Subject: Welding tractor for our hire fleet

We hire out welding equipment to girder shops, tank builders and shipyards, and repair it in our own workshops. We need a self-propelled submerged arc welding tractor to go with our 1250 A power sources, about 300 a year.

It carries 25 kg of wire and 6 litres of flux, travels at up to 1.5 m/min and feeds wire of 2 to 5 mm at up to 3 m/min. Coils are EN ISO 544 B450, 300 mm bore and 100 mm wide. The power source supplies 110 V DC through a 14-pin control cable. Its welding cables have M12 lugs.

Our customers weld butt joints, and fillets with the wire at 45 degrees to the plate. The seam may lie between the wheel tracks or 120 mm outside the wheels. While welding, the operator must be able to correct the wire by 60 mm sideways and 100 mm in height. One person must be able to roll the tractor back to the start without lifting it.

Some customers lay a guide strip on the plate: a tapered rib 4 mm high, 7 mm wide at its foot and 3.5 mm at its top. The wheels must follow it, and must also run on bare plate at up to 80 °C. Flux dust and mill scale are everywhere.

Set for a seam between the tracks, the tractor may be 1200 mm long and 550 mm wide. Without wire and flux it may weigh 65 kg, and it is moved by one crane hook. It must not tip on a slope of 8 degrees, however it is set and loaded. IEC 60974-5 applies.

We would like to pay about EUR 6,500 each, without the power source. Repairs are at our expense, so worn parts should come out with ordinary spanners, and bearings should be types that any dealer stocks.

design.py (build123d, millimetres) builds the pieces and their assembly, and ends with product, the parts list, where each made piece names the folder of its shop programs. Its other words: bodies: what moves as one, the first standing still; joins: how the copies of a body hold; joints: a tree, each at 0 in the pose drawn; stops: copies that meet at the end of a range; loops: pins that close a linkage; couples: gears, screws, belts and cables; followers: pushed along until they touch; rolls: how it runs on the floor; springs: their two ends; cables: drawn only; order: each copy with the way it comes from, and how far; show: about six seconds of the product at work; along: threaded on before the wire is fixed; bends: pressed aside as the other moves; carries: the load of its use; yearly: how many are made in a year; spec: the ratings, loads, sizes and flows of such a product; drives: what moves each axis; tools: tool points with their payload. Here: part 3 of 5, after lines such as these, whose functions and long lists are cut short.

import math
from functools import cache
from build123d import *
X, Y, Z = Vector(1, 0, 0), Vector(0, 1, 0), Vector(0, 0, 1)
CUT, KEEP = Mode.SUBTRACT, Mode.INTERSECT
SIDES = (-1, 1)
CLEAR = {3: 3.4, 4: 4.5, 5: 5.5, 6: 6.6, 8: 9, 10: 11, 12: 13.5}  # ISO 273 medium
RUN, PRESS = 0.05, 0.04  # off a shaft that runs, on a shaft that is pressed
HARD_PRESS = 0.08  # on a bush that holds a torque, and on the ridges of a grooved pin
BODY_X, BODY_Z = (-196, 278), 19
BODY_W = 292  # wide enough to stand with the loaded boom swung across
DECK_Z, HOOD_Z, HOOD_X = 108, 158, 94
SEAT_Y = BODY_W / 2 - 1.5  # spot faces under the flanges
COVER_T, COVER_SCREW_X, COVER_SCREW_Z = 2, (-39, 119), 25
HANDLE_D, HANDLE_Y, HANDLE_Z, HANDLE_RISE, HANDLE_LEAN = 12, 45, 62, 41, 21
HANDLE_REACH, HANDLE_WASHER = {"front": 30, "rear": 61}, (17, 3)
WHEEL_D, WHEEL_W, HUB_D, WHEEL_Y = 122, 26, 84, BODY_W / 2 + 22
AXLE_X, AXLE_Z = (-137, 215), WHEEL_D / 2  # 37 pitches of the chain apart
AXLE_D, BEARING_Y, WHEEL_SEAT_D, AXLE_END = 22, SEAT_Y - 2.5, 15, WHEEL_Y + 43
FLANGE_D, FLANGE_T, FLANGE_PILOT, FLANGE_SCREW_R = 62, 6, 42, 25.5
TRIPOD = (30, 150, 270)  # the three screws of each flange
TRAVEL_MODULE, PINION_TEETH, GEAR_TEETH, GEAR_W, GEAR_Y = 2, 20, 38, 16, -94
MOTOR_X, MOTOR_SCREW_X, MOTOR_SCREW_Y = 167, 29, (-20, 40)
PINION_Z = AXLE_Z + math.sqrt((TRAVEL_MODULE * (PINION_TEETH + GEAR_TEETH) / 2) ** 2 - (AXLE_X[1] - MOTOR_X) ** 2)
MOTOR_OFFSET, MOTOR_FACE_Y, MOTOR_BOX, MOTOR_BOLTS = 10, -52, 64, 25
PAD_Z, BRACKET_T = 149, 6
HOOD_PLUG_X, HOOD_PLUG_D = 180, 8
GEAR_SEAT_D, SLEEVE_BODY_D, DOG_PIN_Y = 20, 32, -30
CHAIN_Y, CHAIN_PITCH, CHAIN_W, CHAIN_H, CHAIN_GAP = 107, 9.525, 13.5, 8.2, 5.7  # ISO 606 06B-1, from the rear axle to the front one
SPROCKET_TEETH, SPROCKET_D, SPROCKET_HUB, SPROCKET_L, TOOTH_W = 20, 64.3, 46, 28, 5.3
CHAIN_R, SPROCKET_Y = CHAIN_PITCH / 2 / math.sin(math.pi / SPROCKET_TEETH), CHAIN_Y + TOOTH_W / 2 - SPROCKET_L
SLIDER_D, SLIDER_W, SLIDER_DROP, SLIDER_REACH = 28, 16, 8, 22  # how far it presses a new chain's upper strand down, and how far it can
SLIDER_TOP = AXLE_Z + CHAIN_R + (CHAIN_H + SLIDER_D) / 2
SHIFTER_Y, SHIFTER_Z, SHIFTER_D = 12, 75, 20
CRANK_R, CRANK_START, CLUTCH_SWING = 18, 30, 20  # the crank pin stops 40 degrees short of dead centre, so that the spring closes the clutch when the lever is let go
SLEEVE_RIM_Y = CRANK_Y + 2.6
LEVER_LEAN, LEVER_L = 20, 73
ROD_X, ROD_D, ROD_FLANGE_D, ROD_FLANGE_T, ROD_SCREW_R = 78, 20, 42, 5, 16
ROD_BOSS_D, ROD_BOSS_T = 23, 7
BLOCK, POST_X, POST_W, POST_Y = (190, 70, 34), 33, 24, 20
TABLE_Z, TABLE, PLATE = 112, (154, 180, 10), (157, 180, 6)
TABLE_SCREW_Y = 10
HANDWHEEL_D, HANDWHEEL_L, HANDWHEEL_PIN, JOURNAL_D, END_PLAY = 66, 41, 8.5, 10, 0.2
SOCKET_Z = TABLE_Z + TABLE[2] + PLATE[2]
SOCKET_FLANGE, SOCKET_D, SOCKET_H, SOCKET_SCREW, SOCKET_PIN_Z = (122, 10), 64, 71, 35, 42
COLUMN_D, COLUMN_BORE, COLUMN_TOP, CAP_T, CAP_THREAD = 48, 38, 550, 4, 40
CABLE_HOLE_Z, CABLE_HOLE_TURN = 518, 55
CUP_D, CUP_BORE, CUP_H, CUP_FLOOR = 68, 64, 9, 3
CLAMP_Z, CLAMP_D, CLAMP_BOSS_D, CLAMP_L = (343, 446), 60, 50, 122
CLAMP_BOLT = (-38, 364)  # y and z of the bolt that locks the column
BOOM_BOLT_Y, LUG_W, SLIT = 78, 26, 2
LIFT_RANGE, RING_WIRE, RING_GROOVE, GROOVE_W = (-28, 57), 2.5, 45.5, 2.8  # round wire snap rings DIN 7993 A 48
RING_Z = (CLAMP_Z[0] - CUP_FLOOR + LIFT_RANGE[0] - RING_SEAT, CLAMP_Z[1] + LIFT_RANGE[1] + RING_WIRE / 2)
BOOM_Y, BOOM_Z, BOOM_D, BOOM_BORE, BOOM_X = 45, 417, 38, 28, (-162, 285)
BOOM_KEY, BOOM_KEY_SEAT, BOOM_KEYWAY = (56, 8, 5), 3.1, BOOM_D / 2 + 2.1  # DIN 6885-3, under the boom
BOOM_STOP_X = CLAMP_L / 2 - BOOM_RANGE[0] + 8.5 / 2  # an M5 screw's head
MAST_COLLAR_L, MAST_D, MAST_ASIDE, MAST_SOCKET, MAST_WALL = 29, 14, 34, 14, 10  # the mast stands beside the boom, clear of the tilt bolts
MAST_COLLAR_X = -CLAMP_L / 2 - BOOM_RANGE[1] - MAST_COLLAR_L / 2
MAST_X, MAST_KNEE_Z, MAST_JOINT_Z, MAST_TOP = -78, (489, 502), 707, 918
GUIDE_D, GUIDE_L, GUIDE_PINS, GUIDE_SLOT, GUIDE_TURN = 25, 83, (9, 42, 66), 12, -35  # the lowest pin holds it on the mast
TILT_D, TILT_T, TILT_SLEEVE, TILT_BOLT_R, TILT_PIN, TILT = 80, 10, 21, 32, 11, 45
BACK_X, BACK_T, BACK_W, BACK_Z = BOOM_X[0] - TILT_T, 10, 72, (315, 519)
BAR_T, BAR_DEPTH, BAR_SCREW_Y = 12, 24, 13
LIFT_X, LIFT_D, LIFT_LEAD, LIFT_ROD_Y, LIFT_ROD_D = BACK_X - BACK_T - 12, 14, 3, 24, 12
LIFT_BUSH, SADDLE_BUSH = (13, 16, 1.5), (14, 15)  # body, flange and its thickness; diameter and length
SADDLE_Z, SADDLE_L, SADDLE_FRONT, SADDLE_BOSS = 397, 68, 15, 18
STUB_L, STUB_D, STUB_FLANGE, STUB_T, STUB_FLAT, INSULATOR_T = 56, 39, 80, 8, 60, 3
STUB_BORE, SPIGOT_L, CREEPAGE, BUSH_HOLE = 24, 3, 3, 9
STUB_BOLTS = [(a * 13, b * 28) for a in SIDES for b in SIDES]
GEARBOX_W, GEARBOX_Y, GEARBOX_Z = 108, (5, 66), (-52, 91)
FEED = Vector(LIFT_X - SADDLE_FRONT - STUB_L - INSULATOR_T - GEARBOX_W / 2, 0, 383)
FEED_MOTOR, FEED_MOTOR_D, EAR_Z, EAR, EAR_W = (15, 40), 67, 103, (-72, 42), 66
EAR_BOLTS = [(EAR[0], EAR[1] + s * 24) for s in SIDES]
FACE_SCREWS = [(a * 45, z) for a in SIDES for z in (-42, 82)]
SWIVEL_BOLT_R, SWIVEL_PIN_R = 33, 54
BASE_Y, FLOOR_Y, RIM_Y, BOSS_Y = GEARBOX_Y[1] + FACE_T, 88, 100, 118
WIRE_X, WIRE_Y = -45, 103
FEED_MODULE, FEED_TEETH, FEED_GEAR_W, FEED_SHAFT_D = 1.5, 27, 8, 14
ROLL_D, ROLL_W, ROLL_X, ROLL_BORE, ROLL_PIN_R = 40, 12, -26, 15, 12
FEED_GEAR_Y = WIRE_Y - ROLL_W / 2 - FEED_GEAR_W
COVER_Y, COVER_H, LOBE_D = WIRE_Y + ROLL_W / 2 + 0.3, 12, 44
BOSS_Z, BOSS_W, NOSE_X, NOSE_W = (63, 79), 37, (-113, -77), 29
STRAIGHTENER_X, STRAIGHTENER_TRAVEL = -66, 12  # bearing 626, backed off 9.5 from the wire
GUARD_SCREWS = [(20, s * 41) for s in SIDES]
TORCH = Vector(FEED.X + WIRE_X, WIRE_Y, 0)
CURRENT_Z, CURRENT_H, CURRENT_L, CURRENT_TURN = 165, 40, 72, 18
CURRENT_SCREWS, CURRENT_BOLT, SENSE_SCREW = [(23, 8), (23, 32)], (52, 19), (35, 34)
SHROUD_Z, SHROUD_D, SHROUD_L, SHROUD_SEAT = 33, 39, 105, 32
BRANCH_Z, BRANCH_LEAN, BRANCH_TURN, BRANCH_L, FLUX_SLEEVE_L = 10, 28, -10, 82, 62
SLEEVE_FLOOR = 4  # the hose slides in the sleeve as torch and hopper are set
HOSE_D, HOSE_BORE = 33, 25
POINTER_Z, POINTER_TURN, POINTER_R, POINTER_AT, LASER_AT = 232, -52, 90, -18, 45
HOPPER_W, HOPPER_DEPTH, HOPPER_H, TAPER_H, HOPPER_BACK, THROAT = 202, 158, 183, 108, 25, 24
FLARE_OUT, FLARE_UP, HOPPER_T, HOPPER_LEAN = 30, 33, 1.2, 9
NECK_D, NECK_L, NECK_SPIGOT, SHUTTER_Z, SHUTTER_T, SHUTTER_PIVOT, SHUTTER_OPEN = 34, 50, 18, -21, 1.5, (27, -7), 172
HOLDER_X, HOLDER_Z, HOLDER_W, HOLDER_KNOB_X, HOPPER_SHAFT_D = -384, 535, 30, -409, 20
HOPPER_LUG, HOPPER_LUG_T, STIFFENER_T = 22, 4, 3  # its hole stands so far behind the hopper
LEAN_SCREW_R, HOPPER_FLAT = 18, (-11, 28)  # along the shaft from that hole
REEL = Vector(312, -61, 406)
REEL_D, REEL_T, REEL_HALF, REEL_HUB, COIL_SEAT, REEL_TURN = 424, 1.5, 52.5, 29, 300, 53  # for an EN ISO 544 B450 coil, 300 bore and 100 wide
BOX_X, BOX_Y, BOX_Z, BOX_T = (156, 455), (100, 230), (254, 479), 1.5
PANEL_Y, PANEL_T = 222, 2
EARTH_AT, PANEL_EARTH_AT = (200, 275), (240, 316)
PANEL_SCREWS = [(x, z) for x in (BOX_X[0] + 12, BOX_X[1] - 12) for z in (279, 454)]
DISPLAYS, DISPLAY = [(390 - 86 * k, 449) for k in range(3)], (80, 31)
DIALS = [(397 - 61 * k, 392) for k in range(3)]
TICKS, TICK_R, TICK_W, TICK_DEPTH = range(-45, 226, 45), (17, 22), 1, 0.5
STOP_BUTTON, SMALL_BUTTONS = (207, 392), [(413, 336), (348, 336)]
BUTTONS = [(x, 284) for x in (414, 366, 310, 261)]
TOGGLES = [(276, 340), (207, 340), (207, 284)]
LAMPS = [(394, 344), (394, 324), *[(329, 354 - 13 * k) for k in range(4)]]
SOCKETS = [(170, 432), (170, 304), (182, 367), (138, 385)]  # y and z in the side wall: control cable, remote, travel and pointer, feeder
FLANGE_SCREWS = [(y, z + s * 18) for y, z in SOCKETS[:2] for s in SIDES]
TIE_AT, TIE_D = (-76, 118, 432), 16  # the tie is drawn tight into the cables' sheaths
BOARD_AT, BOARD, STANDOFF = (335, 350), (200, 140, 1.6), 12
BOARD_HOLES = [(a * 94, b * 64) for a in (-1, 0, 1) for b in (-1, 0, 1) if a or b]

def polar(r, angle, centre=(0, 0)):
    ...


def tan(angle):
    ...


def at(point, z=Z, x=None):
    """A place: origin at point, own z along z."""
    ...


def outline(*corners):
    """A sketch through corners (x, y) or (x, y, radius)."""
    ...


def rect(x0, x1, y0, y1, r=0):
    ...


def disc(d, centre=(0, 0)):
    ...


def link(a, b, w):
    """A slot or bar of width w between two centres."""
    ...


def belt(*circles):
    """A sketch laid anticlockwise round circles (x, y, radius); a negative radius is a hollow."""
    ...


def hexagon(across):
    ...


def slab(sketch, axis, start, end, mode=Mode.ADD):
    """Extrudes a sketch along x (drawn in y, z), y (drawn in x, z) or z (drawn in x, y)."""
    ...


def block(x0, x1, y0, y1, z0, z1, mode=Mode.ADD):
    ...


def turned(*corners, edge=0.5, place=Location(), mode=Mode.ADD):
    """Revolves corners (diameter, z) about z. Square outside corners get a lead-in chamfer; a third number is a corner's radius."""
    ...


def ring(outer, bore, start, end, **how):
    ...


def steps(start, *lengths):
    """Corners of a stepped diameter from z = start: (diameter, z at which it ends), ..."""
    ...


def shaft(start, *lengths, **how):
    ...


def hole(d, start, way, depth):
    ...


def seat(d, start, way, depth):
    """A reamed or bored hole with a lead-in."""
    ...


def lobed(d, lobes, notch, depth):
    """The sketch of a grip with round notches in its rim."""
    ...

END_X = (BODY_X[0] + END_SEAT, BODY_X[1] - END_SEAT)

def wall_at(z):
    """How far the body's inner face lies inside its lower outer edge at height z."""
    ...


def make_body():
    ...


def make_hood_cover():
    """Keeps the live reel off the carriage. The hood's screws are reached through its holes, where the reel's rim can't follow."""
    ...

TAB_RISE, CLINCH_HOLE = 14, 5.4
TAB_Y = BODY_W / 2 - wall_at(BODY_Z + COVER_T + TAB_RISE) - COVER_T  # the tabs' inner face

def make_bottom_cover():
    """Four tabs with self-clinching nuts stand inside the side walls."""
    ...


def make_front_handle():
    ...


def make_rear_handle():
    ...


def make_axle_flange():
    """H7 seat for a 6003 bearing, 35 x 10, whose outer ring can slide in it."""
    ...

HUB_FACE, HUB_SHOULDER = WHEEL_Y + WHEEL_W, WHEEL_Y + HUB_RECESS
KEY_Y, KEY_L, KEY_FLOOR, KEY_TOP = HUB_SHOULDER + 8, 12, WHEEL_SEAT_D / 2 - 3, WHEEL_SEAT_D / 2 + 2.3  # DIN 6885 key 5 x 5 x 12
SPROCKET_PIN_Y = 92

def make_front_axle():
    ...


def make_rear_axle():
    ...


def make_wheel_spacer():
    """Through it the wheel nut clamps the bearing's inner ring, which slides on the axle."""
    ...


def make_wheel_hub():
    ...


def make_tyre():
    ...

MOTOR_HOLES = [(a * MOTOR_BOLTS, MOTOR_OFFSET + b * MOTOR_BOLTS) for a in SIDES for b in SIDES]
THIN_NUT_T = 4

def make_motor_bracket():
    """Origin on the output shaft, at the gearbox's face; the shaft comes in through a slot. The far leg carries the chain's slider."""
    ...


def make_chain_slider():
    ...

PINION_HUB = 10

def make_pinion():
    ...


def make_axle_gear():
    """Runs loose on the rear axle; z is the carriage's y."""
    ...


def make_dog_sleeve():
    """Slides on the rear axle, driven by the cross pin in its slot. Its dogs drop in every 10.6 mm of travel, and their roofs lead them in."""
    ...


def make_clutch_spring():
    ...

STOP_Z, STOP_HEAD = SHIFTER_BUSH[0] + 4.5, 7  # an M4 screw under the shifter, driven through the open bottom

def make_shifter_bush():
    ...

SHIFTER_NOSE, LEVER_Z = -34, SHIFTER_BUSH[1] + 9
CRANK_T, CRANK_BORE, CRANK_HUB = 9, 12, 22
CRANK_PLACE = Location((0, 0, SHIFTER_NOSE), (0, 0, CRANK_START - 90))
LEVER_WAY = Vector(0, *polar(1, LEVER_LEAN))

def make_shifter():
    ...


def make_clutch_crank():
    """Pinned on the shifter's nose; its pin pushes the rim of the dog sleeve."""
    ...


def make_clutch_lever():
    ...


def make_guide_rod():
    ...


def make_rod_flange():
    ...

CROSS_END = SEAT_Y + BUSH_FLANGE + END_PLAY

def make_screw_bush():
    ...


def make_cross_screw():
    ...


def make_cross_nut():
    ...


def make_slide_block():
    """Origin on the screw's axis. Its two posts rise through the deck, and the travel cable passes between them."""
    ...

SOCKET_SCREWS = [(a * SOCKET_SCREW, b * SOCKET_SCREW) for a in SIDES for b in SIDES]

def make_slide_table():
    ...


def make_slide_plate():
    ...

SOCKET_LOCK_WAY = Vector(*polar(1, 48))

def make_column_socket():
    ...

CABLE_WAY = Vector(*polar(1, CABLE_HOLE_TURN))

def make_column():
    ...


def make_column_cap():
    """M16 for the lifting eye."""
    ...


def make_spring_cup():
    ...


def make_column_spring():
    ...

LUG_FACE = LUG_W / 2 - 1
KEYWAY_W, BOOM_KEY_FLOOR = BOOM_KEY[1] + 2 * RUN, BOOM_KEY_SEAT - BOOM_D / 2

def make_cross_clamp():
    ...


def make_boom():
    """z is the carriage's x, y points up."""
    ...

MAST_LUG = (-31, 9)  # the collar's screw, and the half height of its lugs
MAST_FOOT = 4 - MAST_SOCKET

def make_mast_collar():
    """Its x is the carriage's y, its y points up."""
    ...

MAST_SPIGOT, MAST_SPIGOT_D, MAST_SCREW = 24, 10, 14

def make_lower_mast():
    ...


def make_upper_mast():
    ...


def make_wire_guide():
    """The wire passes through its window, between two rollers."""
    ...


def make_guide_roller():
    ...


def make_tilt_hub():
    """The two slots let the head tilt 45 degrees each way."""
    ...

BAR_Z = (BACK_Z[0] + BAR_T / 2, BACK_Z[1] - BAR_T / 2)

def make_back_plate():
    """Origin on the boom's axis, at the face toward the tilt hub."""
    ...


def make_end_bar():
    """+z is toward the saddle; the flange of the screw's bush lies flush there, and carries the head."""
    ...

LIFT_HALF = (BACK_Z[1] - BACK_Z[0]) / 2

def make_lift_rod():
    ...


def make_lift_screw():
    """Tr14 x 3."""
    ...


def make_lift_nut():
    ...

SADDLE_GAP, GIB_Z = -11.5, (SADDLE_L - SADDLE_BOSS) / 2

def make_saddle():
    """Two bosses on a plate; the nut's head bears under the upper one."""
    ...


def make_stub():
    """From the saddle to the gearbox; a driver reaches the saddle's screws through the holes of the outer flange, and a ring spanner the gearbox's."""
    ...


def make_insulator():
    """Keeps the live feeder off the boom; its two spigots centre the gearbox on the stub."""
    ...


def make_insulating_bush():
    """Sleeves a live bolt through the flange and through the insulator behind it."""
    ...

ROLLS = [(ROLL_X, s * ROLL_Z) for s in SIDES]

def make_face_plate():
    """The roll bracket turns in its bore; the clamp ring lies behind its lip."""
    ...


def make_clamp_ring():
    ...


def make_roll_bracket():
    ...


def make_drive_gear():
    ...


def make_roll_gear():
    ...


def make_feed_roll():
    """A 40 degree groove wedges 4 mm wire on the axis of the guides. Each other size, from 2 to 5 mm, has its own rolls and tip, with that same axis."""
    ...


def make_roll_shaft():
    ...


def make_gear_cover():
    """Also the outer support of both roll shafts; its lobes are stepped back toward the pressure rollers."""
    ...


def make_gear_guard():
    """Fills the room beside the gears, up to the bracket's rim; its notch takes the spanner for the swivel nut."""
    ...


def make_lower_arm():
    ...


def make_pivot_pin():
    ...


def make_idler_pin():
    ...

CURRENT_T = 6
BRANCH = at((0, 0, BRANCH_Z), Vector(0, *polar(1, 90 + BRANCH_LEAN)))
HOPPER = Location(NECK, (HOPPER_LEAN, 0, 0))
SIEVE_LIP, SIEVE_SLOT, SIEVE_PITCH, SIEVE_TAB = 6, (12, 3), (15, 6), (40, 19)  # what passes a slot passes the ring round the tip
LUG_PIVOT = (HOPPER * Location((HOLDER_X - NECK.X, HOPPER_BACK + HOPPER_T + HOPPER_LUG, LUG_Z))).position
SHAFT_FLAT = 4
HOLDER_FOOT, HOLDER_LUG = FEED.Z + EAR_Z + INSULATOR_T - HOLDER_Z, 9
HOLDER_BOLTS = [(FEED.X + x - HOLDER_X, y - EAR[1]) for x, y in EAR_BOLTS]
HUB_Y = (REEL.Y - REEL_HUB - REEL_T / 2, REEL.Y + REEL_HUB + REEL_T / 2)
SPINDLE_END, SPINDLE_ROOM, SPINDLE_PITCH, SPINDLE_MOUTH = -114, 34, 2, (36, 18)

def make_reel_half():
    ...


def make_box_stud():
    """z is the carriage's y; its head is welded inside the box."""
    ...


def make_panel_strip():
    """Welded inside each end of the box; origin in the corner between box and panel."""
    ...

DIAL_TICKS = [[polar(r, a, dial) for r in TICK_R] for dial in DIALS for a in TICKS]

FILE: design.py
def make_panel():
    edge = BOX_T + 0.8
    with BuildPart() as p:
        slab(rect(BOX_X[0] + edge, BOX_X[1] - edge, BOX_Z[0] + edge, BOX_Z[1] - edge, 4), "y", PANEL_Y - PANEL_T, PANEL_Y)
        windows = [rect(x - DISPLAY[0] / 2 + 2, x + DISPLAY[0] / 2 - 2, z - DISPLAY[1] / 2 + 2, z + DISPLAY[1] / 2 - 2, 0.5) for x, z in DISPLAYS]
        holes = [disc(d, c) for d, places in ((CLEAR[4], PANEL_SCREWS), (22.3, [STOP_BUTTON, *BUTTONS]), (16.2, SMALL_BUTTONS), (12.2, TOGGLES), (9.2, DIALS), (3.2, LAMPS)) for c in places]
        slab(Compound(windows + holes), "y", PANEL_Y - PANEL_T, PANEL_Y, CUT)
        slab(Compound([link(*ends, TICK_W) for ends in DIAL_TICKS]), "y", PANEL_Y - TICK_DEPTH, PANEL_Y, CUT)
    return p.part


def make_control_board():
    l, w, t = BOARD
    with BuildPart() as p:
        slab(rect(-l / 2, l / 2, -w / 2, w / 2).cut(*[disc(3.2, c) for c in BOARD_HOLES]), "z", 0, t)
    return p.part


# ---------------------------------------------------------------- standard parts

CAP_HEAD = {4: (7, 3), 5: (8.5, 4), 6: (10, 5), 8: (13, 6), 10: (16, 8)}  # head, key
HEX = {3: (5.5, 2, 2.4), 4: (7, 2.8, 3.2), 5: (8, 3.5, 4.7), 6: (10, 4, 5.2), 8: (13, 5.3, 6.8), 12: (18, 7.5, 10.8)}  # across flats, bolt head, nut
WASHER = {4: (4.3, 9, 0.8), 5: (5.3, 10, 1), 6: (6.4, 12, 1.6), 8: (8.4, 16, 1.6), 12: (13, 24, 2.5)}
BEARINGS = {"6003": (17, 22.8, 35, 10), "6201": (12, 18.4, 32, 10), "626": (6, 10.2, 19, 6)}


@cache
def cap_screw(d, length):
    with BuildPart() as p:
        shaft(-length, (d, 0), (CAP_HEAD[d][0], d), edge=0.4)
        slab(hexagon(CAP_HEAD[d][1]), "z", d * 0.45, d, CUT)
    return p.part


@cache
def pan_screw(d, length):
    head, h = {3: (5.6, 2.4), 4: (8, 3.1)}[d]
    with BuildPart() as p:
        turned((0, -length), (d, -length), (d, 0), (head, 0), (head, h, h * 0.55), (0, h), edge=0)
        slab(rect(-d / 2, d / 2, -0.4, 0.4) + rect(-0.4, 0.4, -d / 2, d / 2), "z", h / 2, h, CUT)
    return p.part


@cache
def hex_bolt(d, length):
    with BuildPart() as p:
        shaft(-length, (d, 1))
        slab(hexagon(HEX[d][0]), "z", 0, HEX[d][1])
    return p.part


@cache
def set_screw(d, length):
    with BuildPart() as p:
        shaft(-length, (d, 0))
        slab(hexagon(d / 2), "z", -2.3, 0, CUT)
    return p.part


def sunk_screw(d, length):
    head, across, depth = {6: (13.4, 4, 2.5), 8: (17.9, 5, 3.5)}[d]
    with BuildPart() as p:
        turned((0, -length), (d, -length), (d, (d - head) / 2), (head, 0), (0, 0))
        slab(hexagon(across), "z", -depth, 0, CUT)
    return p.part


@cache
def nut(d, height=None):
    with BuildPart() as p:
        slab(hexagon(HEX[d][0]) - disc(d), "z", 0, height or HEX[d][2])
    return p.part


def dome_nut():
    with BuildPart() as p:
        slab(hexagon(17), "z", 0, 8)
        turned((0, 7), (16, 7), (16, 18, 7), (0, 18), edge=0)
        hole(10, (0, 0, 0), Z, 14)
    return p.part


@cache
def tube(outer, bore, length, edge=0):
    with BuildPart() as p:
        ring(outer, bore, 0, length, edge=edge)
    return p.part


def washer(d):
    return tube(WASHER[d][1], WASHER[d][0], WASHER[d][2])


@cache
def pin(d, length, start=0, end=None):
    """A grooved pin, whose ridges stand from start to end."""
    lengths = [(d, start), (d + HARD_PRESS, end or length), (d, length)]
    with BuildPart() as p:
        shaft(0, *lengths[not start: 2 + bool(end)])
    return p.part


@cache
def clinch_nut():
    with BuildPart() as p:
        turned(*steps(-0.9, (CLINCH_HOLE, 0), (7.9, 2)), (4, 2), (4, -0.9), edge=0)
    return p.part


def insert(d, length):
    with BuildPart() as p:
        ring(d + 1, d, -length, 0, edge=0)
    return p.part


def stud(d, length):
    with BuildPart() as p:
        shaft(-length, (d, 0))
    return p.part


def bearing_ring(name, outer):
    bore, split, outside, width = BEARINGS[name]
    with BuildPart() as p:
        d, s = (outside, -1) if outer else (bore, 1)
        turned((split, 0), (d + s * 0.6, 0), (d, 0.3), (d, width - 0.3), (d + s * 0.6, width), (split, width), edge=0)
    return p.part


@cache
def e_clip(groove):
    outside, t = {6: (12, 0.7), 8: (16, 1), 9: (18.5, 1.1)}[groove]
    with BuildPart() as p:
        slab(disc(outside) - disc(groove) - outline((0, -groove * 0.4), (outside, -groove * 0.45), (outside, groove * 0.45), (0, groove * 0.4)), "z", 0, t)
    return p.part


def retaining_ring():
    with BuildPart() as p:
        revolve(disc(RING_WIRE, ((RING_GROOVE + RING_WIRE) / 2, 0)).moved(Plane.XZ.location), Axis.Z, 350)
    return p.part


def key(length, w, h):
    with BuildPart() as p:
        slab(link(((w - length) / 2, 0), ((length - w) / 2, 0), w), "z", 0, h)
    return p.part


def sprocket():
    gap = belt((CHAIN_R, 0, 3.2), (SPROCKET_D / 2 + 4, 0, 5.2))
    with BuildPart() as p:
        slab(disc(SPROCKET_D).cut(*[gap.rotate(Axis.Z, 360 * k / SPROCKET_TEETH) for k in range(SPROCKET_TEETH)]), "z", SPROCKET_L - TOOTH_W, SPROCKET_L)
        ring(SPROCKET_HUB, 0, 0, SPROCKET_L - 1)
        seat(AXLE_D, (0, 0, SPROCKET_L), -Z, SPROCKET_L)
        hole(6, (0, -SPROCKET_HUB, SPROCKET_PIN_Y - SPROCKET_Y), Y, 2 * SPROCKET_HUB)
    return p.part


def axle_chain():
    """94 links; it opens at its connecting link, and comes out through the open bottom."""
    run = lambda out: belt(*[(x, AXLE_Z, CHAIN_R + out) for x in AXLE_X], (MOTOR_X, SLIDER_TOP - SLIDER_DROP, out - (SLIDER_D + CHAIN_H) / 2))
    with BuildPart() as p:
        slab(run(CHAIN_H / 2) - run(-CHAIN_H / 2), "y", -CHAIN_W / 2, CHAIN_W / 2)
        for x in AXLE_X:
            slab(disc(SPROCKET_D, (x, AXLE_Z)), "y", -CHAIN_GAP / 2, CHAIN_GAP / 2, CUT)
    return p.part


def hood_plug():
    with BuildPart() as p:
        turned((0, -6), (HOOD_PLUG_D + 0.2, -6), (HOOD_PLUG_D + 0.2, 0), (12, 0), (12, 1.2, 1), (0, 1.2))
    return p.part


def lift_bush():
    body, flange, t = LIFT_BUSH
    with BuildPart() as p:
        turned(*steps(-BAR_T, (body + PRESS, -t), (flange, 0)), (JOURNAL_D, 0), (JOURNAL_D, -BAR_T), edge=0.3)
    return p.part


def weld_stud():
    with BuildPart() as p:
        shaft(0, (5.5, 0.8), (4, 10), edge=0.2)
    return p.part

def sense_lug():
    """A ring for an M4 screw, and the sleeve over the fuse."""
    with BuildPart() as p:
        slab((disc(8) + rect(-1.5, 1.5, 0, 10)) - disc(4.3), "z", 0, 0.8)
        ring(5.5, 0, 9, 21, place=at((0, 0, 0.4), Y))
    return p.part


def cable_tie():
    with BuildPart() as p:
        slab(disc(TIE_D + 2) + rect(-2.5, 2.5, TIE_D / 2, TIE_D / 2 + 5) - disc(TIE_D), "z", -1.8, 1.8)
    return p.part


def handwheel():
    with BuildPart() as p:
        slab(lobed(HANDWHEEL_D, 12, 10, 2.5), "z", HANDWHEEL_L - 15, HANDWHEEL_L)
        shaft(0, (18, 17), (23, HANDWHEEL_L - 14))
        turned((26, HANDWHEEL_L), (29, HANDWHEEL_L - 4), (50, HANDWHEEL_L - 4), (54, HANDWHEEL_L), edge=0, mode=CUT)
        hole(JOURNAL_D, (0, 0, 0), Z, 28)
        hole(4, (-10, 0, HANDWHEEL_PIN), X, 20)
    return p.part


def ball_knob():
    with BuildPart() as p:
        with Locations((0, 0, 12)):
            Sphere(13)
        block(-13, 13, -13, 13, -2, 0, CUT)
        hole(8, (0, 0, 0), Z, 14)
    return p.part


def eye_bolt():
    with BuildPart() as p:
        turned((0, -20), (16, -20), (16, 0), (35, 0), (33, 5), (18, 9), (0, 9))
        with Locations(at((0, 0, 27), Y)):
            Torus(18, 5)
    return p.part


def swing_bolt():
    with BuildPart() as p:
        shaft(-180, (8, -6))
        slab(disc(18) - disc(8), "y", -4.5, 4.5)
    return p.part


def thumb_screw():
    with BuildPart() as p:
        shaft(-16, (6, 1))
        slab(lobed(21, 18, 2, 0.5), "z", 0, 8)
    return p.part


def wing_screw():
    with BuildPart() as p:
        shaft(-12, (6, 0), (11, 7))
        slab(outline((-4, 1), (4, 1), (17, 9, 3), (14, 16, 3), (0, 6), (-14, 16, 3), (-17, 9, 3)), "y", -1.2, 1.2)
    return p.part


def star_knob(d, h, length):
    with BuildPart() as p:
        shaft(-length, (8, 0), (13, h / 4), (19, h - 10))
        slab(lobed(d, 10, 6, 1.8), "z", h - 12, h)
    return p.part


def clamp_lever():
    with BuildPart() as p:
        shaft(-16, (8, 0), (14, 10), (19, 28))
        slab(outline((0, 14), (0, 26), (48, 34, 3), (49, 27, 3)), "y", -5, 5)
    return p.part


def hose():
    start = SHROUD * BRANCH
    points = [(start * Location((0, 0, BRANCH_L + z))).position for z in (SLEEVE_FLOOR + 2, FLUX_SLEEVE_L + 2)] + [(HOPPER * Location((0, 0, -NECK_L - z))).position for z in (NECK_SPIGOT + 1, 0)]
    points = [p - HOSE_END for p in points]
    ways = [(points[k + 1] - points[k]).normalized() for k in (0, 2)]
    path = Wire([Edge.make_line(*points[:2]), Edge.make_spline(points[1:3], ways), Edge.make_line(*points[2:])])
    with BuildPart() as p:
        sweep((disc(HOSE_D) - disc(HOSE_BORE)).moved(at(points[0], ways[0])), path)
    return p.part


def hose_clip():
    with BuildPart() as p:
        ring(HOSE_D + 1.6, HOSE_D, 0, 12, edge=0)
        shaft(-10, (9, 8), (6.5, 13), place=at((-HOSE_D / 2 - 4.8, 0, 6), -Y))
    return p.part


def standoff():
    with BuildPart() as p:
        ring(4.2, 0, 0, STANDOFF, edge=0)
        hole(3, (0, 0, STANDOFF), -Z, 7)
    return p.part


def grommet():
    """In two halves, which grip the cable as they are pressed into the column."""
    with BuildPart() as p:
        turned(*steps(-6, (12, 0), (16, 2)), (6, 2), (6, -6))
    return p.part


# ---------------------------------------------------------------- bought units

TRAVEL_SHAFT_L = MOTOR_FACE_Y - GEAR_Y
TRAVEL_SOCKET = at((-31, 118, MOTOR_OFFSET), -X)
SOCKET_STUB, MOTOR_PLUG_L = 6, 24  # the travel motor's connector, whose plug passes the hole in the column


def motor_plug():
    with BuildPart() as p:
        shaft(1, (10.5, 10), (9.5, MOTOR_PLUG_L))
        hole(8, (0, 0, 1), Z, SOCKET_STUB)
    return p.part


def travel_motor():
    half = MOTOR_BOX / 2
    with BuildPart() as p:
        slab(rect(-half, half, MOTOR_OFFSET - half, MOTOR_OFFSET + half, 6), "y", 0, 50)
        shaft(49, (62, 128), (56, 140), place=at((0, 0, MOTOR_OFFSET), Y))
        ring(25.8, 0, -1, 3, place=at((0, 0, 0), -Y))
        shaft(-2, (8, SOCKET_STUB), place=TRAVEL_SOCKET)
        hole(12.05, (0, -3, 0), Y, 28)
        for x, z in MOTOR_HOLES:
            hole(5, (x, 0, z), Y, 12)
    return p.part


def travel_shaft():
    with BuildPart() as p:
        shaft(-24.9, (11.99, TRAVEL_SHAFT_L))
        block(4, 7.5, -2, 2, TRAVEL_SHAFT_L - 24, TRAVEL_SHAFT_L - 2)
    return p.part


GEARBOX_BOLTS = [(BOOM_Y + y, SADDLE_Z - FEED.Z + z) for y, z in STUB_BOLTS]


def feed_gearbox():
    half, (y0, y1), (z0, z1), (mx, my) = GEARBOX_W / 2, GEARBOX_Y, GEARBOX_Z, FEED_MOTOR
    with BuildPart() as p:
        slab(rect(-half, half, z0, z1, 7), "y", y0 + 6, y1)
        slab(rect(6 - half, half - 6, z0 + 6, z1 - 6, 6), "y", y0, y0 + 6)
        slab(rect(mx - 43, mx + 47, my - 38, my + 38, 8), "z", z1, EAR_Z)
        slab(rect(EAR[0] - 11, mx, EAR[1] - EAR_W / 2, EAR[1] + EAR_W / 2, 6), "z", z1, EAR_Z)
        slab(rect(half, half + 20, 25, 50, 3), "z", z1 - 6, EAR_Z - 4)
        for s in SIDES:
            hole(8, (mx + s * 28, my + 38, (z1 + EAR_Z) / 2), -Y, 0.6)
        hole(18.05, (0, y1, 0), -Y, 30)
        hole(STUB_BORE, (half, BOOM_Y, SADDLE_Z - FEED.Z), -X, SPIGOT_L + 1)
        for x, y in EAR_BOLTS:
            hole(6, (x, y, EAR_Z), -Z, EAR_Z - z1)
        for x, z in FACE_SCREWS:
            hole(6, (x, y1, z), -Y, 15)
        for y, z in GEARBOX_BOLTS:
            hole(6, (half, y, z), -X, 16)
    return p.part


def feed_shaft():
    end = FEED_GEAR_Y + FEED_GEAR_W - 0.2
    with BuildPart() as p:
        shaft(GEARBOX_Y[1] - 29.9, (18, FEED_GEAR_Y), (FEED_SHAFT_D - 0.01, end), edge=0.3)
        block(5, 9, -2.5, 2.5, FEED_GEAR_Y, end - 0.5)
        hole(6, (0, 0, end), -Z, 14)
    return p.part


FEED_MOTOR_L, BELL_L = 91, 28
GLAND_TURN, GLAND_DROOP, GLAND_THREAD, GLAND_KNEE, GLAND_L = 32, 42, 8, 14, 30
GLAND_SEAT = at((*polar(FEED_MOTOR_D / 2 + 2, GLAND_TURN), 12), Vector(*polar(1, GLAND_TURN)), Vector(*polar(1, GLAND_TURN + 90)) - Z * tan(GLAND_DROOP))
TACHO_OUTLET = at((*polar(FEED_MOTOR_D / 2 + 4, 2), 19), Vector(*polar(1, 2)))
TACHO_INLET = at((*polar(24, GLAND_TURN), 9), Vector(*polar(1, GLAND_TURN)))


def feed_motor():
    with BuildPart() as p:
        slab(rect(-40, 40, -36, 36, 10), "z", 0, 4)
        shaft(3, (FEED_MOTOR_D, FEED_MOTOR_L))
        for a in SIDES:
            for b in SIDES:
                shaft(3, (9, 7), place=Location((a * 33, b * 29, 0)))
    return p.part


def motor_bell():
    with BuildPart() as p:
        turned((0, 0), (FEED_MOTOR_D + 4, 0), (FEED_MOTOR_D + 4, 3), (FEED_MOTOR_D + 2, 3), (FEED_MOTOR_D + 2, BELL_L, 3), (0, BELL_L))
        for a in (135, 315):
            shaft(30, (13, 36), place=at((0, 0, 14), Vector(*polar(1, a))))
        shaft(-6, (22, 0), place=GLAND_SEAT)
        ring(16, 0, -GLAND_THREAD - 3, 0, edge=0, place=GLAND_SEAT, mode=CUT)
        ring(7, 3, -5, 0, place=TACHO_OUTLET)  # the tachometer's two cores leave the bell again through this bush
    return p.part


def feeder_gland():
    """An elbow, whose cap nut clamps the sheath of the feeder cable."""
    leg = at((0, 0, GLAND_KNEE), X)
    with BuildPart() as p:
        shaft(-GLAND_THREAD, (16, 0), (15, GLAND_KNEE), edge=0)
        slab(hexagon(19), "z", 0, 3.5)
        turned((0, -8), (16, -8, 5), (16, GLAND_L, 2), (0, GLAND_L), place=leg)
        slab(hexagon(19).moved(Location((0, GLAND_KNEE))), "x", GLAND_L - 13, GLAND_L - 3)
        ring(10, 0, 0, GLAND_L, edge=0, place=leg, mode=CUT)
        hole(10, (0, 0, -GLAND_THREAD), Z, GLAND_THREAD + GLAND_KNEE + 2)
    return p.part


def tachometer():
    with BuildPart() as p:
        turned((0, 0), (45, 0), (45, 3), (41, 3), (40, 24, 2), (0, 24))
        slab(rect(18, 24, -4, 4, 1).rotate(Axis.Z, GLAND_TURN), "z", 3, 21)  # its terminals
    return p.part


def laser():
    with BuildPart() as p:
        shaft(-40, (11, -6), (8, 24))
    return p.part


@cache
def panel_part(barrel, front, body, depth):
    """A switch or potentiometer that goes in from behind: its threaded barrel, what stands in front (diameter, to z), and its body."""
    with BuildPart() as p:
        slab(rect(-body / 2, body / 2, -body / 2, body / 2, 3), "z", -PANEL_T - depth, -PANEL_T)
        shaft(-PANEL_T - 1, barrel, *front)
    return p.part


def stop_head():
    with BuildPart() as p:
        turned((22, 0), (30, 0), (30, 14), (40, 14), (40, 27, 5), (0, 27), (0, 11), (22, 11))
        slab(Compound([disc(3, polar(20.8, 15 * k)) for k in range(24)]), "z", 14, 27, CUT)
    return p.part


def dial_knob():
    with BuildPart() as p:
        turned((15, 0), (28, 0), (28, 3), (22, 5), (20, 18), (0, 18), (0, 15), (6, 15), (6, 5), (15, 5))
        slab(Compound([disc(2.4, polar(11.2, 22.5 * k)) for k in range(16)]), "z", 5, 18, CUT)
    return p.part


def display():
    l, h = DISPLAY[0] / 2, DISPLAY[1] / 2
    with BuildPart() as p:
        slab(rect(-l, l, -h, h, 1), "z", 0, 2)
        slab(rect(3 - l, l - 3, 2.5 - h, h - 2.5), "z", 1.5, 2, CUT)
        slab(rect(2.1 - l, l - 2.1, 2.1 - h, h - 2.1, 1), "z", -22, 0)
        for s in SIDES:
            slab(outline((s * (l - 3), -PANEL_T), (s * (l - 1.5), -PANEL_T), (s * (l - 2.1), -8), (s * (l - 3), -8)), "y", -5, 5)
        bars = [rect(-3.6, 3.6, y - 0.7, y + 0.7) for y in (-9, 0, 9)] + [rect(a * 4.8 - 0.7, a * 4.8 + 0.7, b * 1, b * 8) for a in SIDES for b in SIDES] + [disc(1.8, (-7.5, 9))]
        slab(Compound([f.moved(Location((17.5 * (k - 1.5), 0))) for k in range(4) for f in bars]), "z", 1.2, 1.5, CUT)
    return p.part


def lamp():
    with BuildPart() as p:
        turned((0, 0), (3.8, 0), (3.8, 1), (3, 1), (3, 5.16, 1.4), (0, 5.16), edge=0)
        block(-1.5, 1.5, -0.25, 0.25, -4, 0)
    return p.part


def wall_socket(d, flange, out):
    with BuildPart() as p:
        shaft(-18, (d, 0), (flange, 3), (d, out))
        hole(d - 5, (0, 0, out), -Z, 6)
    return p.part


def flange_socket():
    """Its y points along the box's height, through its two screws."""
    ears = [(0, z - SOCKETS[0][1]) for _, z in FLANGE_SCREWS[:2]]
    with BuildPart() as p:
        slab(belt((*ears[0], 4.5), (0, 0, 14), (*ears[1], 4.5), (0, 0, 14)).cut(*[disc(CLEAR[3], c) for c in ears]), "z", 0, 2)
        shaft(-18, (22, 10))
        hole(17, (0, 0, 10), -Z, 6)
    return p.part


PLUG_L, HOOD_LEAN = 69, 22


def round_plug():
    """A ribbed coupling nut, a shell, and a cable clamp with two screws."""
    with BuildPart() as p:
        shaft(0, (29, 20), (24, 26), (27, 50), (20, PLUG_L))
        slab(lobed(31, 12, 8, 1), "z", 4, 18)
        slab(lobed(29, 8, 10, 1), "z", 36, 50)
        block(-8, 8, -16, 16, PLUG_L - 13, PLUG_L - 3)
        for s in SIDES:
            shaft(7, (5.5, 10), place=at((0, s * 12.5, PLUG_L - 8), X))
        hole(22, (0, 0, 0), Z, 10)
    return p.part


def hooded_plug():
    """Its cable leaves at a slant; the hood has three grip ribs and two screws."""
    hood = Location((0, 24, 0), (0, 0, HOOD_LEAN))
    with BuildPart() as p:
        shaft(0, (28, 18), (22, 30))
        slab(lobed(30, 12, 8, 1), "z", 3, 16)
        slab(rect(-15, 15, 0, 48, 4).moved(hood), "x", -10, 10)
        slab(Compound([rect(-13, 13, v, v + 2).moved(hood) for v in (20, 24, 28)]), "x", -11, 11)
        slab(Compound([disc(5.5, c).moved(hood) for c in ((-5, 12), (-8, 40))]), "x", 10, 11.5)
        hole(22, (0, 0, 0), Z, 10)
    return p.part


# ---------------------------------------------------------------- places


def flank(x, y, z, s):
    """On side s of the carriage, z outward and y up."""
    return at((x, s * y, z), Y * s, X * -s)


def along_y(x, y, z, turn=0, way=1):
    return at((x, y, z), Y * way, Vector(math.cos(math.radians(turn)), 0, math.sin(math.radians(turn))))


def on_feeder(x, y, z, turn=0):
    return along_y(FEED.X + x, y, FEED.Z + z, turn)


def on_boom(x, y=0, z=0, way=X):
    return at((x, BOOM_Y + y, BOOM_Z + z), way)


def on_torch(z, turn=0):
    return Location(TORCH + Z * z, (0, 0, turn))


def on_panel(x, z, out=0):
    return along_y(x, PANEL_Y + out, z)


def on_end(y, z, out=0):
    return at((BOX_X[0] - out, y, z), -X)


def meshed(to, teeth, other_teeth):
    """The turn of a gear whose mate, with a tooth on +x, lies toward (x, z)."""
    line = math.degrees(math.atan2(to[1], to[0]))
    return line + (line + 180) * other_teeth / teeth + 180 / teeth


def point(place, *local):
    return (place * Location(local)).position


CORNERS = [(x, s) for x in AXLE_X for s in SIDES]
ROD_ENDS = [(a * ROD_X, s) for a in SIDES for s in SIDES]
PINION_TURN = meshed((AXLE_X[1] - MOTOR_X, AXLE_Z - PINION_Z), PINION_TEETH, GEAR_TEETH)
PINION = along_y(MOTOR_X, GEAR_Y, PINION_Z, PINION_TURN)
TRAVEL_MOTOR = Location((MOTOR_X, MOTOR_FACE_Y, PINION_Z))
SLIDER = along_y(MOTOR_X, CHAIN_Y - SLIDER_W / 2, SLIDER_TOP - SLIDER_DROP)
FRONT_AXLE, REAR_AXLE = (along_y(x, 0, AXLE_Z) for x in AXLE_X)
SHIFTER = at((END_X[1], SHIFTER_Y, SHIFTER_Z), X)
CRANK = SHIFTER * CRANK_PLACE
LEVER = SHIFTER * at(Vector(0, 0, LEVER_Z - 3) - LEVER_WAY * 2, LEVER_WAY)
LIFT = Location((LIFT_X, BOOM_Y, sum(BACK_Z) / 2))
HANDWHEELS = [along_y(0, s * CROSS_END, AXLE_Z, 0, s) for s in SIDES] + [LIFT * at((0, 0, s * (LIFT_HALF + END_PLAY)), Z * s) for s in SIDES]
END_BARS = [at((LIFT_X, BOOM_Y, z), Z * -s) for z, s in zip(BAR_Z, SIDES)]
SADDLE = Location((LIFT_X, BOOM_Y, SADDLE_Z))
LIFT_NUT_Z = SADDLE_Z + SADDLE_L / 2 - SADDLE_BOSS
LIFT_NUT = at((LIFT_X, BOOM_Y, LIFT_NUT_Z), -Z, Vector(*polar(1, 360 * (LIFT_NUT_Z - LIFT.position.Z) / LIFT_LEAD)))
STUB = at((LIFT_X - SADDLE_FRONT, BOOM_Y, SADDLE_Z), -X)
FEEDER = Location(FEED)
ROLL_TURNS = [meshed((-x, -z), FEED_TEETH, FEED_TEETH) for x, z in ROLLS]
ROLL_PLACES = [on_feeder(x, FEED_GEAR_Y, z, turn) for (x, z), turn in zip(ROLLS, ROLL_TURNS)]
STRAIGHTENER = on_feeder(STRAIGHTENER_X, WIRE_Y, 0)
STRAIGHTENER_SCREW = FEEDER * at((NOSE_X[0], WIRE_Y, 0), -X)
MOTOR_FOOT = FEEDER * Location((*FEED_MOTOR, EAR_Z))
MOTOR_PLUG = TRAVEL_MOTOR * TRAVEL_SOCKET
BELL = MOTOR_FOOT * Location((0, 0, FEED_MOTOR_L))
GLAND, TACHO = BELL * GLAND_SEAT, BELL * Location((0, 0, BELL_L))
MAST = Location((MAST_COLLAR_X, BOOM_Y + MAST_ASIDE, BOOM_Z + MAST_FOOT))
GUIDE = Location((MAST_X, BOOM_Y, MAST_TOP - GUIDE_L), (0, 0, GUIDE_TURN))
CURRENT = on_torch(CURRENT_Z, CURRENT_TURN)
SHROUD = on_torch(SHROUD_Z, BRANCH_TURN)
POINTER = on_torch(POINTER_Z, POINTER_TURN)
HOSE_END = point(HOPPER, 0, 0, -NECK_L)
SHUTTER = HOPPER * Location((*SHUTTER_PIVOT, SHUTTER_Z))
SIEVE_Z = TAPER_H + HOPPER_H + SIEVE_LIP * FLARE_UP / FLARE_OUT
HOLDER = Location((HOLDER_X, EAR[1], HOLDER_Z))
LEAN_SCREW = at(LUG_PIVOT + Vector(-SHAFT_FLAT - HOPPER_LUG_T, LEAN_SCREW_R, 0), -X)
GEARBOX_SEATS = [STUB * at((x, y, STUB_L - STUB_T), -Z) for x, y in STUB_BOLTS]
HOLDER_SEATS = [HOLDER * Location((x, y, HOLDER_FOOT + STUB_T)) for x, y in HOLDER_BOLTS]
SPINDLE = along_y(REEL.X, 0, REEL.Z, REEL_TURN)
REEL_NUT = along_y(REEL.X, HUB_Y[0], REEL.Z, REEL_TURN, -1)
CAP = along_y(REEL.X, SPINDLE_END, REEL.Z, 0, -1)
EARTH = along_y(EARTH_AT[0], BOX_Y[0] + BOX_T, EARTH_AT[1])
PANEL_EARTH = along_y(PANEL_EARTH_AT[0], PANEL_Y - PANEL_T, PANEL_EARTH_AT[1], 0, -1)
SENSE_LUG = CURRENT * at((SENSE_SCREW[0], CURRENT_T + 1, SENSE_SCREW[1]), Y, -X)
TIE = at(TIE_AT, (-1, 0, 0.3), Y)
PCB = at((BOARD_AT[0], BOX_Y[0] + STANDOFF, BOARD_AT[1]), Y, -X)

if __name__ == "__main__":
    axle_flange, wheel_spacer, wheel_hub, tyre, rod_flange, guide_rod, screw_bush = make_axle_flange(), make_wheel_spacer(), make_wheel_hub(), make_tyre(), make_rod_flange(), make_guide_rod(), make_screw_bush()
    spring_cup, guide_roller, end_bar, lift_rod, insulating_bush = make_spring_cup(), make_guide_roller(), make_end_bar(), make_lift_rod(), make_insulating_bush()
    roll_gear, feed_roll, roll_shaft, pivot_pin, idler_pin = make_roll_gear(), make_feed_roll(), make_roll_shaft(), make_pivot_pin(), make_idler_pin()
    reel_half, panel_strip, lobed_wheel, meter, button = make_reel_half(), make_panel_strip(), handwheel(), display(), panel_part((22, 6), ((21, 9),), 30, 42)
    box_stud, axle_sprocket, line_socket = make_box_stud(), sprocket(), flange_socket()
    assembly = Compound(children=[
        Location() * make_body(),  # Body-1
        Location() * make_bottom_cover(),  # Bottom cover-1
        *[at((x, s * TAB_Y, COVER_SCREW_Z), -Y * s) * clinch_nut() for x in COVER_SCREW_X for s in SIDES],  # Cover nut
        *[flank(x, BODY_W / 2 - 0.04, COVER_SCREW_Z, s) * pan_screw(4, 12) for x in COVER_SCREW_X for s in SIDES],  # Cover screw
        Location((END_X[0] - HANDLE_WASHER[1], 0, HANDLE_Z), (0, 0, 180)) * make_front_handle(),  # Front handle-1
        Location((END_X[1] + HANDLE_WASHER[1], 0, HANDLE_Z)) * make_rear_handle(),  # Rear handle-1
        *[at((x, s * HANDLE_Y, HANDLE_Z), X * out) * tube(HANDLE_WASHER[0], 6.4, HANDLE_WASHER[1]) for x, out in zip(END_X, SIDES) for s in SIDES],  # Handle washer
        *[at((x - out * wall_at(HANDLE_Z + 4), s * HANDLE_Y, HANDLE_Z), X * -out) * cap_screw(6, 20) for x, out in zip(BODY_X, SIDES) for s in SIDES],  # Handle screw
        *[flank(x, SEAT_Y, AXLE_Z, s) * axle_flange for x, s in CORNERS],  # Axle flange
        *[flank(x, SEAT_Y + FLANGE_T, AXLE_Z, s) * Location(polar(FLANGE_SCREW_R, a)) * cap_screw(5, 12) for x, s in CORNERS for a in TRIPOD],  # Axle flange screw
        *[flank(x, BEARING_Y, AXLE_Z, s) * bearing_ring("6003", True) for x, s in CORNERS],  # Axle bearing outer
        *[flank(x, BEARING_Y, AXLE_Z, s) * bearing_ring("6003", False) for x, s in CORNERS],  # Axle bearing inner
        FRONT_AXLE * make_front_axle(),  # Front axle-1
        REAR_AXLE * make_rear_axle(),  # Rear axle-1
        *[flank(x, BEARING_Y + 10, AXLE_Z, s) * wheel_spacer for x, s in CORNERS],  # Wheel spacer
        *[at((x + KEY_FLOOR, s * KEY_Y, AXLE_Z), X) * key(KEY_L, 5, 5) for x, s in CORNERS],  # Wheel key
        *[along_y(x, s * WHEEL_Y, AXLE_Z, 0, s) * wheel_hub for x, s in CORNERS],  # Wheel hub
        *[along_y(x, s * WHEEL_Y, AXLE_Z, 0, s) * tyre for x, s in CORNERS],  # Tyre
        *[flank(x, HUB_FACE, AXLE_Z, s) * tube(25, 10.5, 4) for x, s in CORNERS],  # Wheel washer
        *[flank(x, HUB_FACE + 4, AXLE_Z, s) * dome_nut() for x, s in CORNERS],  # Wheel nut
        TRAVEL_MOTOR * make_motor_bracket(),  # Motor bracket-1
        TRAVEL_MOTOR * travel_motor(),  # Travel motor-1
        along_y(MOTOR_X, MOTOR_FACE_Y, PINION_Z, PINION_TURN, -1) * travel_shaft(),  # Travel motor shaft-1
        *[TRAVEL_MOTOR * at((x, -BRACKET_T, z), -Y) * cap_screw(5, 16) for x, z in MOTOR_HOLES],  # Motor screw
        *[Location((MOTOR_X + s * MOTOR_SCREW_X, y, HOOD_Z - 0.04)) * sunk_screw(6, 16) for s in SIDES for y in MOTOR_SCREW_Y],  # Hood screw
        Location((HOOD_PLUG_X, 0, HOOD_Z)) * hood_plug(),  # Hood plug-1
        Location((0, 0, HOOD_Z)) * make_hood_cover(),  # Hood cover-1
        PINION * make_pinion(),  # Pinion-1
        PINION * at((-12, 0, GEAR_W + PINION_HUB / 2), -X) * set_screw(5, 6),  # Pinion screw-1
        REAR_AXLE * make_axle_gear(),  # Axle gear-1
        REAR_AXLE * make_dog_sleeve(),  # Dog sleeve-1
        Location((AXLE_X[1], DOG_PIN_Y, AXLE_Z - 16)) * pin(6, 32, 8, 24),  # Dog pin-1
        REAR_AXLE * Location((0, 0, SLEEVE_RIM_Y + 6)) * make_clutch_spring(),  # Clutch spring-1
        *[axle * Location((0, 0, SPROCKET_Y)) * axle_sprocket for axle in (FRONT_AXLE, REAR_AXLE)],  # Axle sprocket
        *[Location((x, SPROCKET_PIN_Y, AXLE_Z - 22.5)) * pin(6, 45, 13, 32) for x in AXLE_X],  # Sprocket pin
        Location((0, CHAIN_Y, 0)) * axle_chain(),  # Axle chain-1
        SLIDER * make_chain_slider(),  # Chain slider-1
        SLIDER * at((0, 0, -END_PLAY), -Z) * hex_bolt(8, 35),  # Slider bolt-1
        SLIDER * Location((0, 0, SLIDER_W)) * nut(8, THIN_NUT_T),  # Slider back nut-1
        SLIDER * Location((0, 0, SLIDER_W + THIN_NUT_T + BRACKET_T)) * washer(8),  # Slider washer-1
        SLIDER * Location((0, 0, SLIDER_W + THIN_NUT_T + BRACKET_T + 1.6)) * nut(8),  # Slider nut-1
        SHIFTER * make_shifter_bush(),  # Shifter bush-1
        SHIFTER * make_shifter(),  # Shifter-1
        CRANK * make_clutch_crank(),  # Clutch crank-1
        CRANK * at((0, -CRANK_HUB / 2, CRANK_T / 2), Y) * pin(4, CRANK_HUB),  # Shifter pin-1
        CRANK * Location((CRANK_R, 0, -10.5)) * pin(5, 18, 9),  # Crank pin-1
        SHIFTER * at((0, (RUN - SHIFTER_D) / 2, STOP_Z), -Y) * cap_screw(4, 8),  # Shifter stop-1
        LEVER * make_clutch_lever(),  # Clutch lever-1
        LEVER * Location((0, 0, LEVER_L - 10)) * ball_knob(),  # Lever ball-1
        *[along_y(a * ROD_X, 0, AXLE_Z) * guide_rod for a in SIDES],  # Guide rod
        *[flank(x, SEAT_Y, AXLE_Z, s) * rod_flange for x, s in ROD_ENDS],  # Rod flange
        *[flank(x, SEAT_Y + ROD_FLANGE_T, AXLE_Z, s) * Location(polar(ROD_SCREW_R, a)) * pan_screw(4, 12) for x, s in ROD_ENDS for a in TRIPOD],  # Rod flange screw
        *[flank(x, SEAT_Y + ROD_BOSS_T, AXLE_Z, s) * washer(6) for x, s in ROD_ENDS],  # Rod washer
        *[flank(x, SEAT_Y + ROD_BOSS_T + 1.6, AXLE_Z, s) * cap_screw(6, 20) for x, s in ROD_ENDS],  # Rod screw
        *[flank(0, SEAT_Y, AXLE_Z, s) * screw_bush for s in SIDES],  # Screw bush
        along_y(0, 0, AXLE_Z) * make_cross_screw(),  # Cross screw-1
        *[place * lobed_wheel for place in HANDWHEELS],  # Handwheel
        *[place * at((-9, 0, HANDWHEEL_PIN), X) * pin(4, 18) for place in HANDWHEELS],  # Handwheel pin
        Location((0, 0, AXLE_Z)) * make_slide_block(),  # Slide block-1
        *[flank(x, BLOCK[1] / 2 - 25, AXLE_Z, s) * tube(24 + PRESS, ROD_D, 25, 0.4) for x, s in ROD_ENDS],  # Slide bush
        along_y(0, BLOCK[1] / 2, AXLE_Z) * make_cross_nut(),  # Cross nut-1
        Location((0, 20, AXLE_Z + 17)) * set_screw(5, 5),  # Cross nut screw-1
        Location((0, 0, TABLE_Z)) * make_slide_table(),  # Slide table-1
        *[Location((a * POST_X, b * TABLE_SCREW_Y, TABLE_Z + TABLE[2] - 0.04)) * sunk_screw(8, 25) for a in SIDES for b in SIDES],  # Table screw
        Location((0, 0, TABLE_Z + TABLE[2])) * make_slide_plate(),  # Slide plate-1
        Location((0, 0, SOCKET_Z)) * make_column_socket(),  # Column socket-1
        *[Location((x, y, SOCKET_Z + SOCKET_FLANGE[1])) * washer(8) for x, y in SOCKET_SCREWS],  # Socket washer
        *[Location((x, y, SOCKET_Z + SOCKET_FLANGE[1] + 1.6)) * tube(12.7, 8.1, 2) for x, y in SOCKET_SCREWS],  # Spring washer

        *[Location((x, y, SOCKET_Z + SOCKET_FLANGE[1] + 3.6)) * cap_screw(8, 30) for x, y in SOCKET_SCREWS],  # Socket screw
        Location((0, 0, SOCKET_Z)) * make_column(),  # Column-1
        at((-30, 0, SOCKET_Z + SOCKET_PIN_Z), X) * pin(8, 60),  # Column pin-1
        at(Z * (SOCKET_Z + SOCKET_PIN_Z) + SOCKET_LOCK_WAY * ((COLUMN_D - RUN) / 2 + 8), SOCKET_LOCK_WAY) * set_screw(8, 8),  # Socket lock-1
        *[Location((0, 0, z), (0, 0, 90)) * retaining_ring() for z in RING_Z],  # Column ring
        Location((0, 0, COLUMN_TOP - CAP_T)) * make_column_cap(),  # Column cap-1
        Location((0, 0, COLUMN_TOP), (0, 0, -35)) * eye_bolt(),  # Lifting eye-1
        at(Z * CABLE_HOLE_Z + CABLE_WAY * COLUMN_D / 2, CABLE_WAY) * grommet(),  # Grommet-1
        *[at((0, 0, z), Z * -s) * spring_cup for z, s in zip((SOCKET_Z + SOCKET_H, CLAMP_Z[0]), SIDES)],  # Spring cup
        Location((0, 0, SOCKET_Z + SOCKET_H + CUP_FLOOR)) * make_column_spring(),  # Column spring-1
        Location((0, 0, BOOM_Z)) * make_cross_clamp(),  # Cross clamp-1
        *[place * cap_screw(10, 25) for place in (at((LUG_FACE, *CLAMP_BOLT), X), Location((0, BOOM_BOLT_Y, BOOM_Z + LUG_FACE)))],  # Clamp bolt
        on_boom(0) * make_boom(),  # Boom-1
        on_boom(0, 0, BOOM_KEY_FLOOR, -Z) * key(*BOOM_KEY),  # Boom key-1
        on_boom(BOOM_STOP_X, 0, (RUN - BOOM_D) / 2, -Z) * cap_screw(5, 8),  # Boom stop-1
        on_boom(MAST_COLLAR_X) * make_mast_collar(),  # Mast collar-1
        on_boom(MAST_COLLAR_X, *MAST_LUG, Z) * cap_screw(6, 16),  # Mast collar screw-1
        on_boom(MAST_COLLAR_X, MAST_ASIDE + MAST_D / 2 + 12, 0, Y) * hex_bolt(8, 12),  # Mast collar bolt-1
        MAST * make_lower_mast(),  # Lower mast-1
        Location((MAST_X, BOOM_Y, MAST_JOINT_Z)) * make_upper_mast(),  # Upper mast-1
        at((MAST_X - MAST_D / 2, BOOM_Y, MAST_JOINT_Z - MAST_SCREW), -X) * pan_screw(4, 10),  # Mast screw-1
        GUIDE * make_wire_guide(),  # Wire guide-1
        *[GUIDE * at((0, 0, z), Y) * guide_roller for z in GUIDE_PINS[1:]],  # Guide roller
        *[GUIDE * at((0, -12, z), Y) * pin(5, 24) for z in GUIDE_PINS],  # Guide pin
        on_boom(BACK_X) * make_tilt_hub(),  # Tilt hub-1
        on_boom(BOOM_X[0] + TILT_PIN, -22.5, 0, Y) * pin(6, 45),  # Hub pin-1
        *[on_boom(BOOM_X[0], 0, s * TILT_BOLT_R) * washer(8) for s in SIDES],  # Tilt washer
        *[on_boom(BOOM_X[0] + 1.6, 0, s * TILT_BOLT_R) * cap_screw(8, 20) for s in SIDES],  # Tilt bolt
        on_boom(BACK_X) * make_back_plate(),  # Back plate-1
        *[place * end_bar for place in END_BARS],  # End bar
        *[place * Location((0, 0, BAR_T / 2)) * lift_bush() for place in END_BARS],  # Lift bush
        *[at((BACK_X - 5.5, BOOM_Y + s * BAR_SCREW_Y, z), X) * cap_screw(5, 12) for z in BAR_Z for s in SIDES],  # Bar screw
        *[LIFT * Location((0, s * LIFT_ROD_Y, 0)) * lift_rod for s in SIDES],  # Lift rod
        *[at((LIFT_X, BOOM_Y + s * (LIFT_ROD_Y + (LIFT_ROD_D - RUN) / 2 + 6), z), Y * s) * set_screw(5, 6) for z in BAR_Z for s in SIDES],  # Lift rod screw
        LIFT * make_lift_screw(),  # Lift screw-1
        SADDLE * make_saddle(),  # Saddle-1
        *[SADDLE * Location((0, s * LIFT_ROD_Y, b * GIB_Z - SADDLE_BUSH[1] / 2)) * tube(SADDLE_BUSH[0] + PRESS, LIFT_ROD_D, SADDLE_BUSH[1], 0.3) for b in SIDES for s in SIDES],  # Saddle bush
        *[SADDLE * at((0, s * (LIFT_ROD_Y + SADDLE_BUSH[0] / 2 + 5), b * GIB_Z), Y * s) * set_screw(5, 5) for b in SIDES for s in SIDES],  # Gib screw
        LIFT_NUT * make_lift_nut(),  # Lift nut-1
        STUB * make_stub(),  # Stub-1
        *[STUB * Location((x, y, STUB_T)) * cap_screw(6, 16) for x, y in STUB_BOLTS],  # Stub screw
        STUB * Location((0, 0, STUB_L)) * make_insulator(),  # Insulator-1
        *[place * insulating_bush for place in GEARBOX_SEATS + HOLDER_SEATS],  # Insulating bush
        *[place * Location((0, 0, 2)) * washer(6) for place in GEARBOX_SEATS],  # Gearbox washer
        *[place * Location((0, 0, 3.6)) * hex_bolt(6, 25) for place in GEARBOX_SEATS],  # Gearbox bolt
        FEEDER * feed_gearbox(),  # Feed gearbox-1
        on_feeder(0, 0, 0) * feed_shaft(),  # Feed shaft-1
        MOTOR_FOOT * feed_motor(),  # Feed motor-1
        BELL * motor_bell(),  # Motor end bell-1
        TACHO * tachometer(),  # Tachometer-1
        GLAND * feeder_gland(),  # Feeder gland-1
        MOTOR_PLUG * motor_plug(),  # Motor plug-1
        FEEDER * make_face_plate(),  # Face plate-1
        *[on_feeder(x, BASE_Y - 6.5, z) * cap_screw(6, 16) for x, z in FACE_SCREWS],  # Face screw
        on_feeder(0, GEARBOX_Y[1] + 0.4, 0) * make_clamp_ring(),  # Clamp ring-1
        *[on_feeder(s * SWIVEL_BOLT_R, GEARBOX_Y[1] + 32.5, 0) * stud(8, 32) for s in SIDES],  # Swivel stud
        *[on_feeder(s * SWIVEL_BOLT_R, FLOOR_Y, 0) * washer(8) for s in SIDES],  # Swivel washer
        *[on_feeder(s * SWIVEL_BOLT_R, FLOOR_Y + 1.6, 0) * nut(8) for s in SIDES],  # Swivel nut
        FEEDER * make_roll_bracket(),  # Roll bracket-1
        on_feeder(0, FLOOR_Y - 12, SWIVEL_PIN_R) * pin(6, 12, 6),  # Swivel stop-1
        on_feeder(0, FEED_GEAR_Y, 0) * make_drive_gear(),  # Drive gear-1
        on_feeder(0, FEED_GEAR_Y + FEED_GEAR_W, 0) * tube(18, 6.4, 1.6),  # Gear washer-1
        on_feeder(0, FEED_GEAR_Y + FEED_GEAR_W + 1.6, 0) * cap_screw(6, 12),  # Gear screw-1
        *[on_feeder(x, 0, z) * roll_shaft for x, z in ROLLS],  # Roll shaft
        *[place * roll_gear for place in ROLL_PLACES],  # Roll gear
        *[place * tube(ROLL_BORE + PRESS, 12, 20, 0.3) for place in ROLL_PLACES],  # Roll bush
        *[place * Location((ROLL_PIN_R, 0, 0)) * pin(5, 14, 0, 7) for place in ROLL_PLACES],  # Roll pin
        *[place * Location((0, 0, FEED_GEAR_W)) * feed_roll for place in ROLL_PLACES],  # Feed roll
        FEEDER * make_gear_guard(),  # Gear guard-1
        *[on_feeder(x, RIM_Y, z) * pan_screw(4, 20) for x, z in GUARD_SCREWS],  # Guard screw
        FEEDER * make_gear_cover(),  # Gear cover-1
        *[on_feeder(x, COVER_Y + COVER_H, z) * thumb_screw() for x, z in ROLLS],  # Cover knob
        FEEDER * make_lower_arm(),  # Lower arm-1
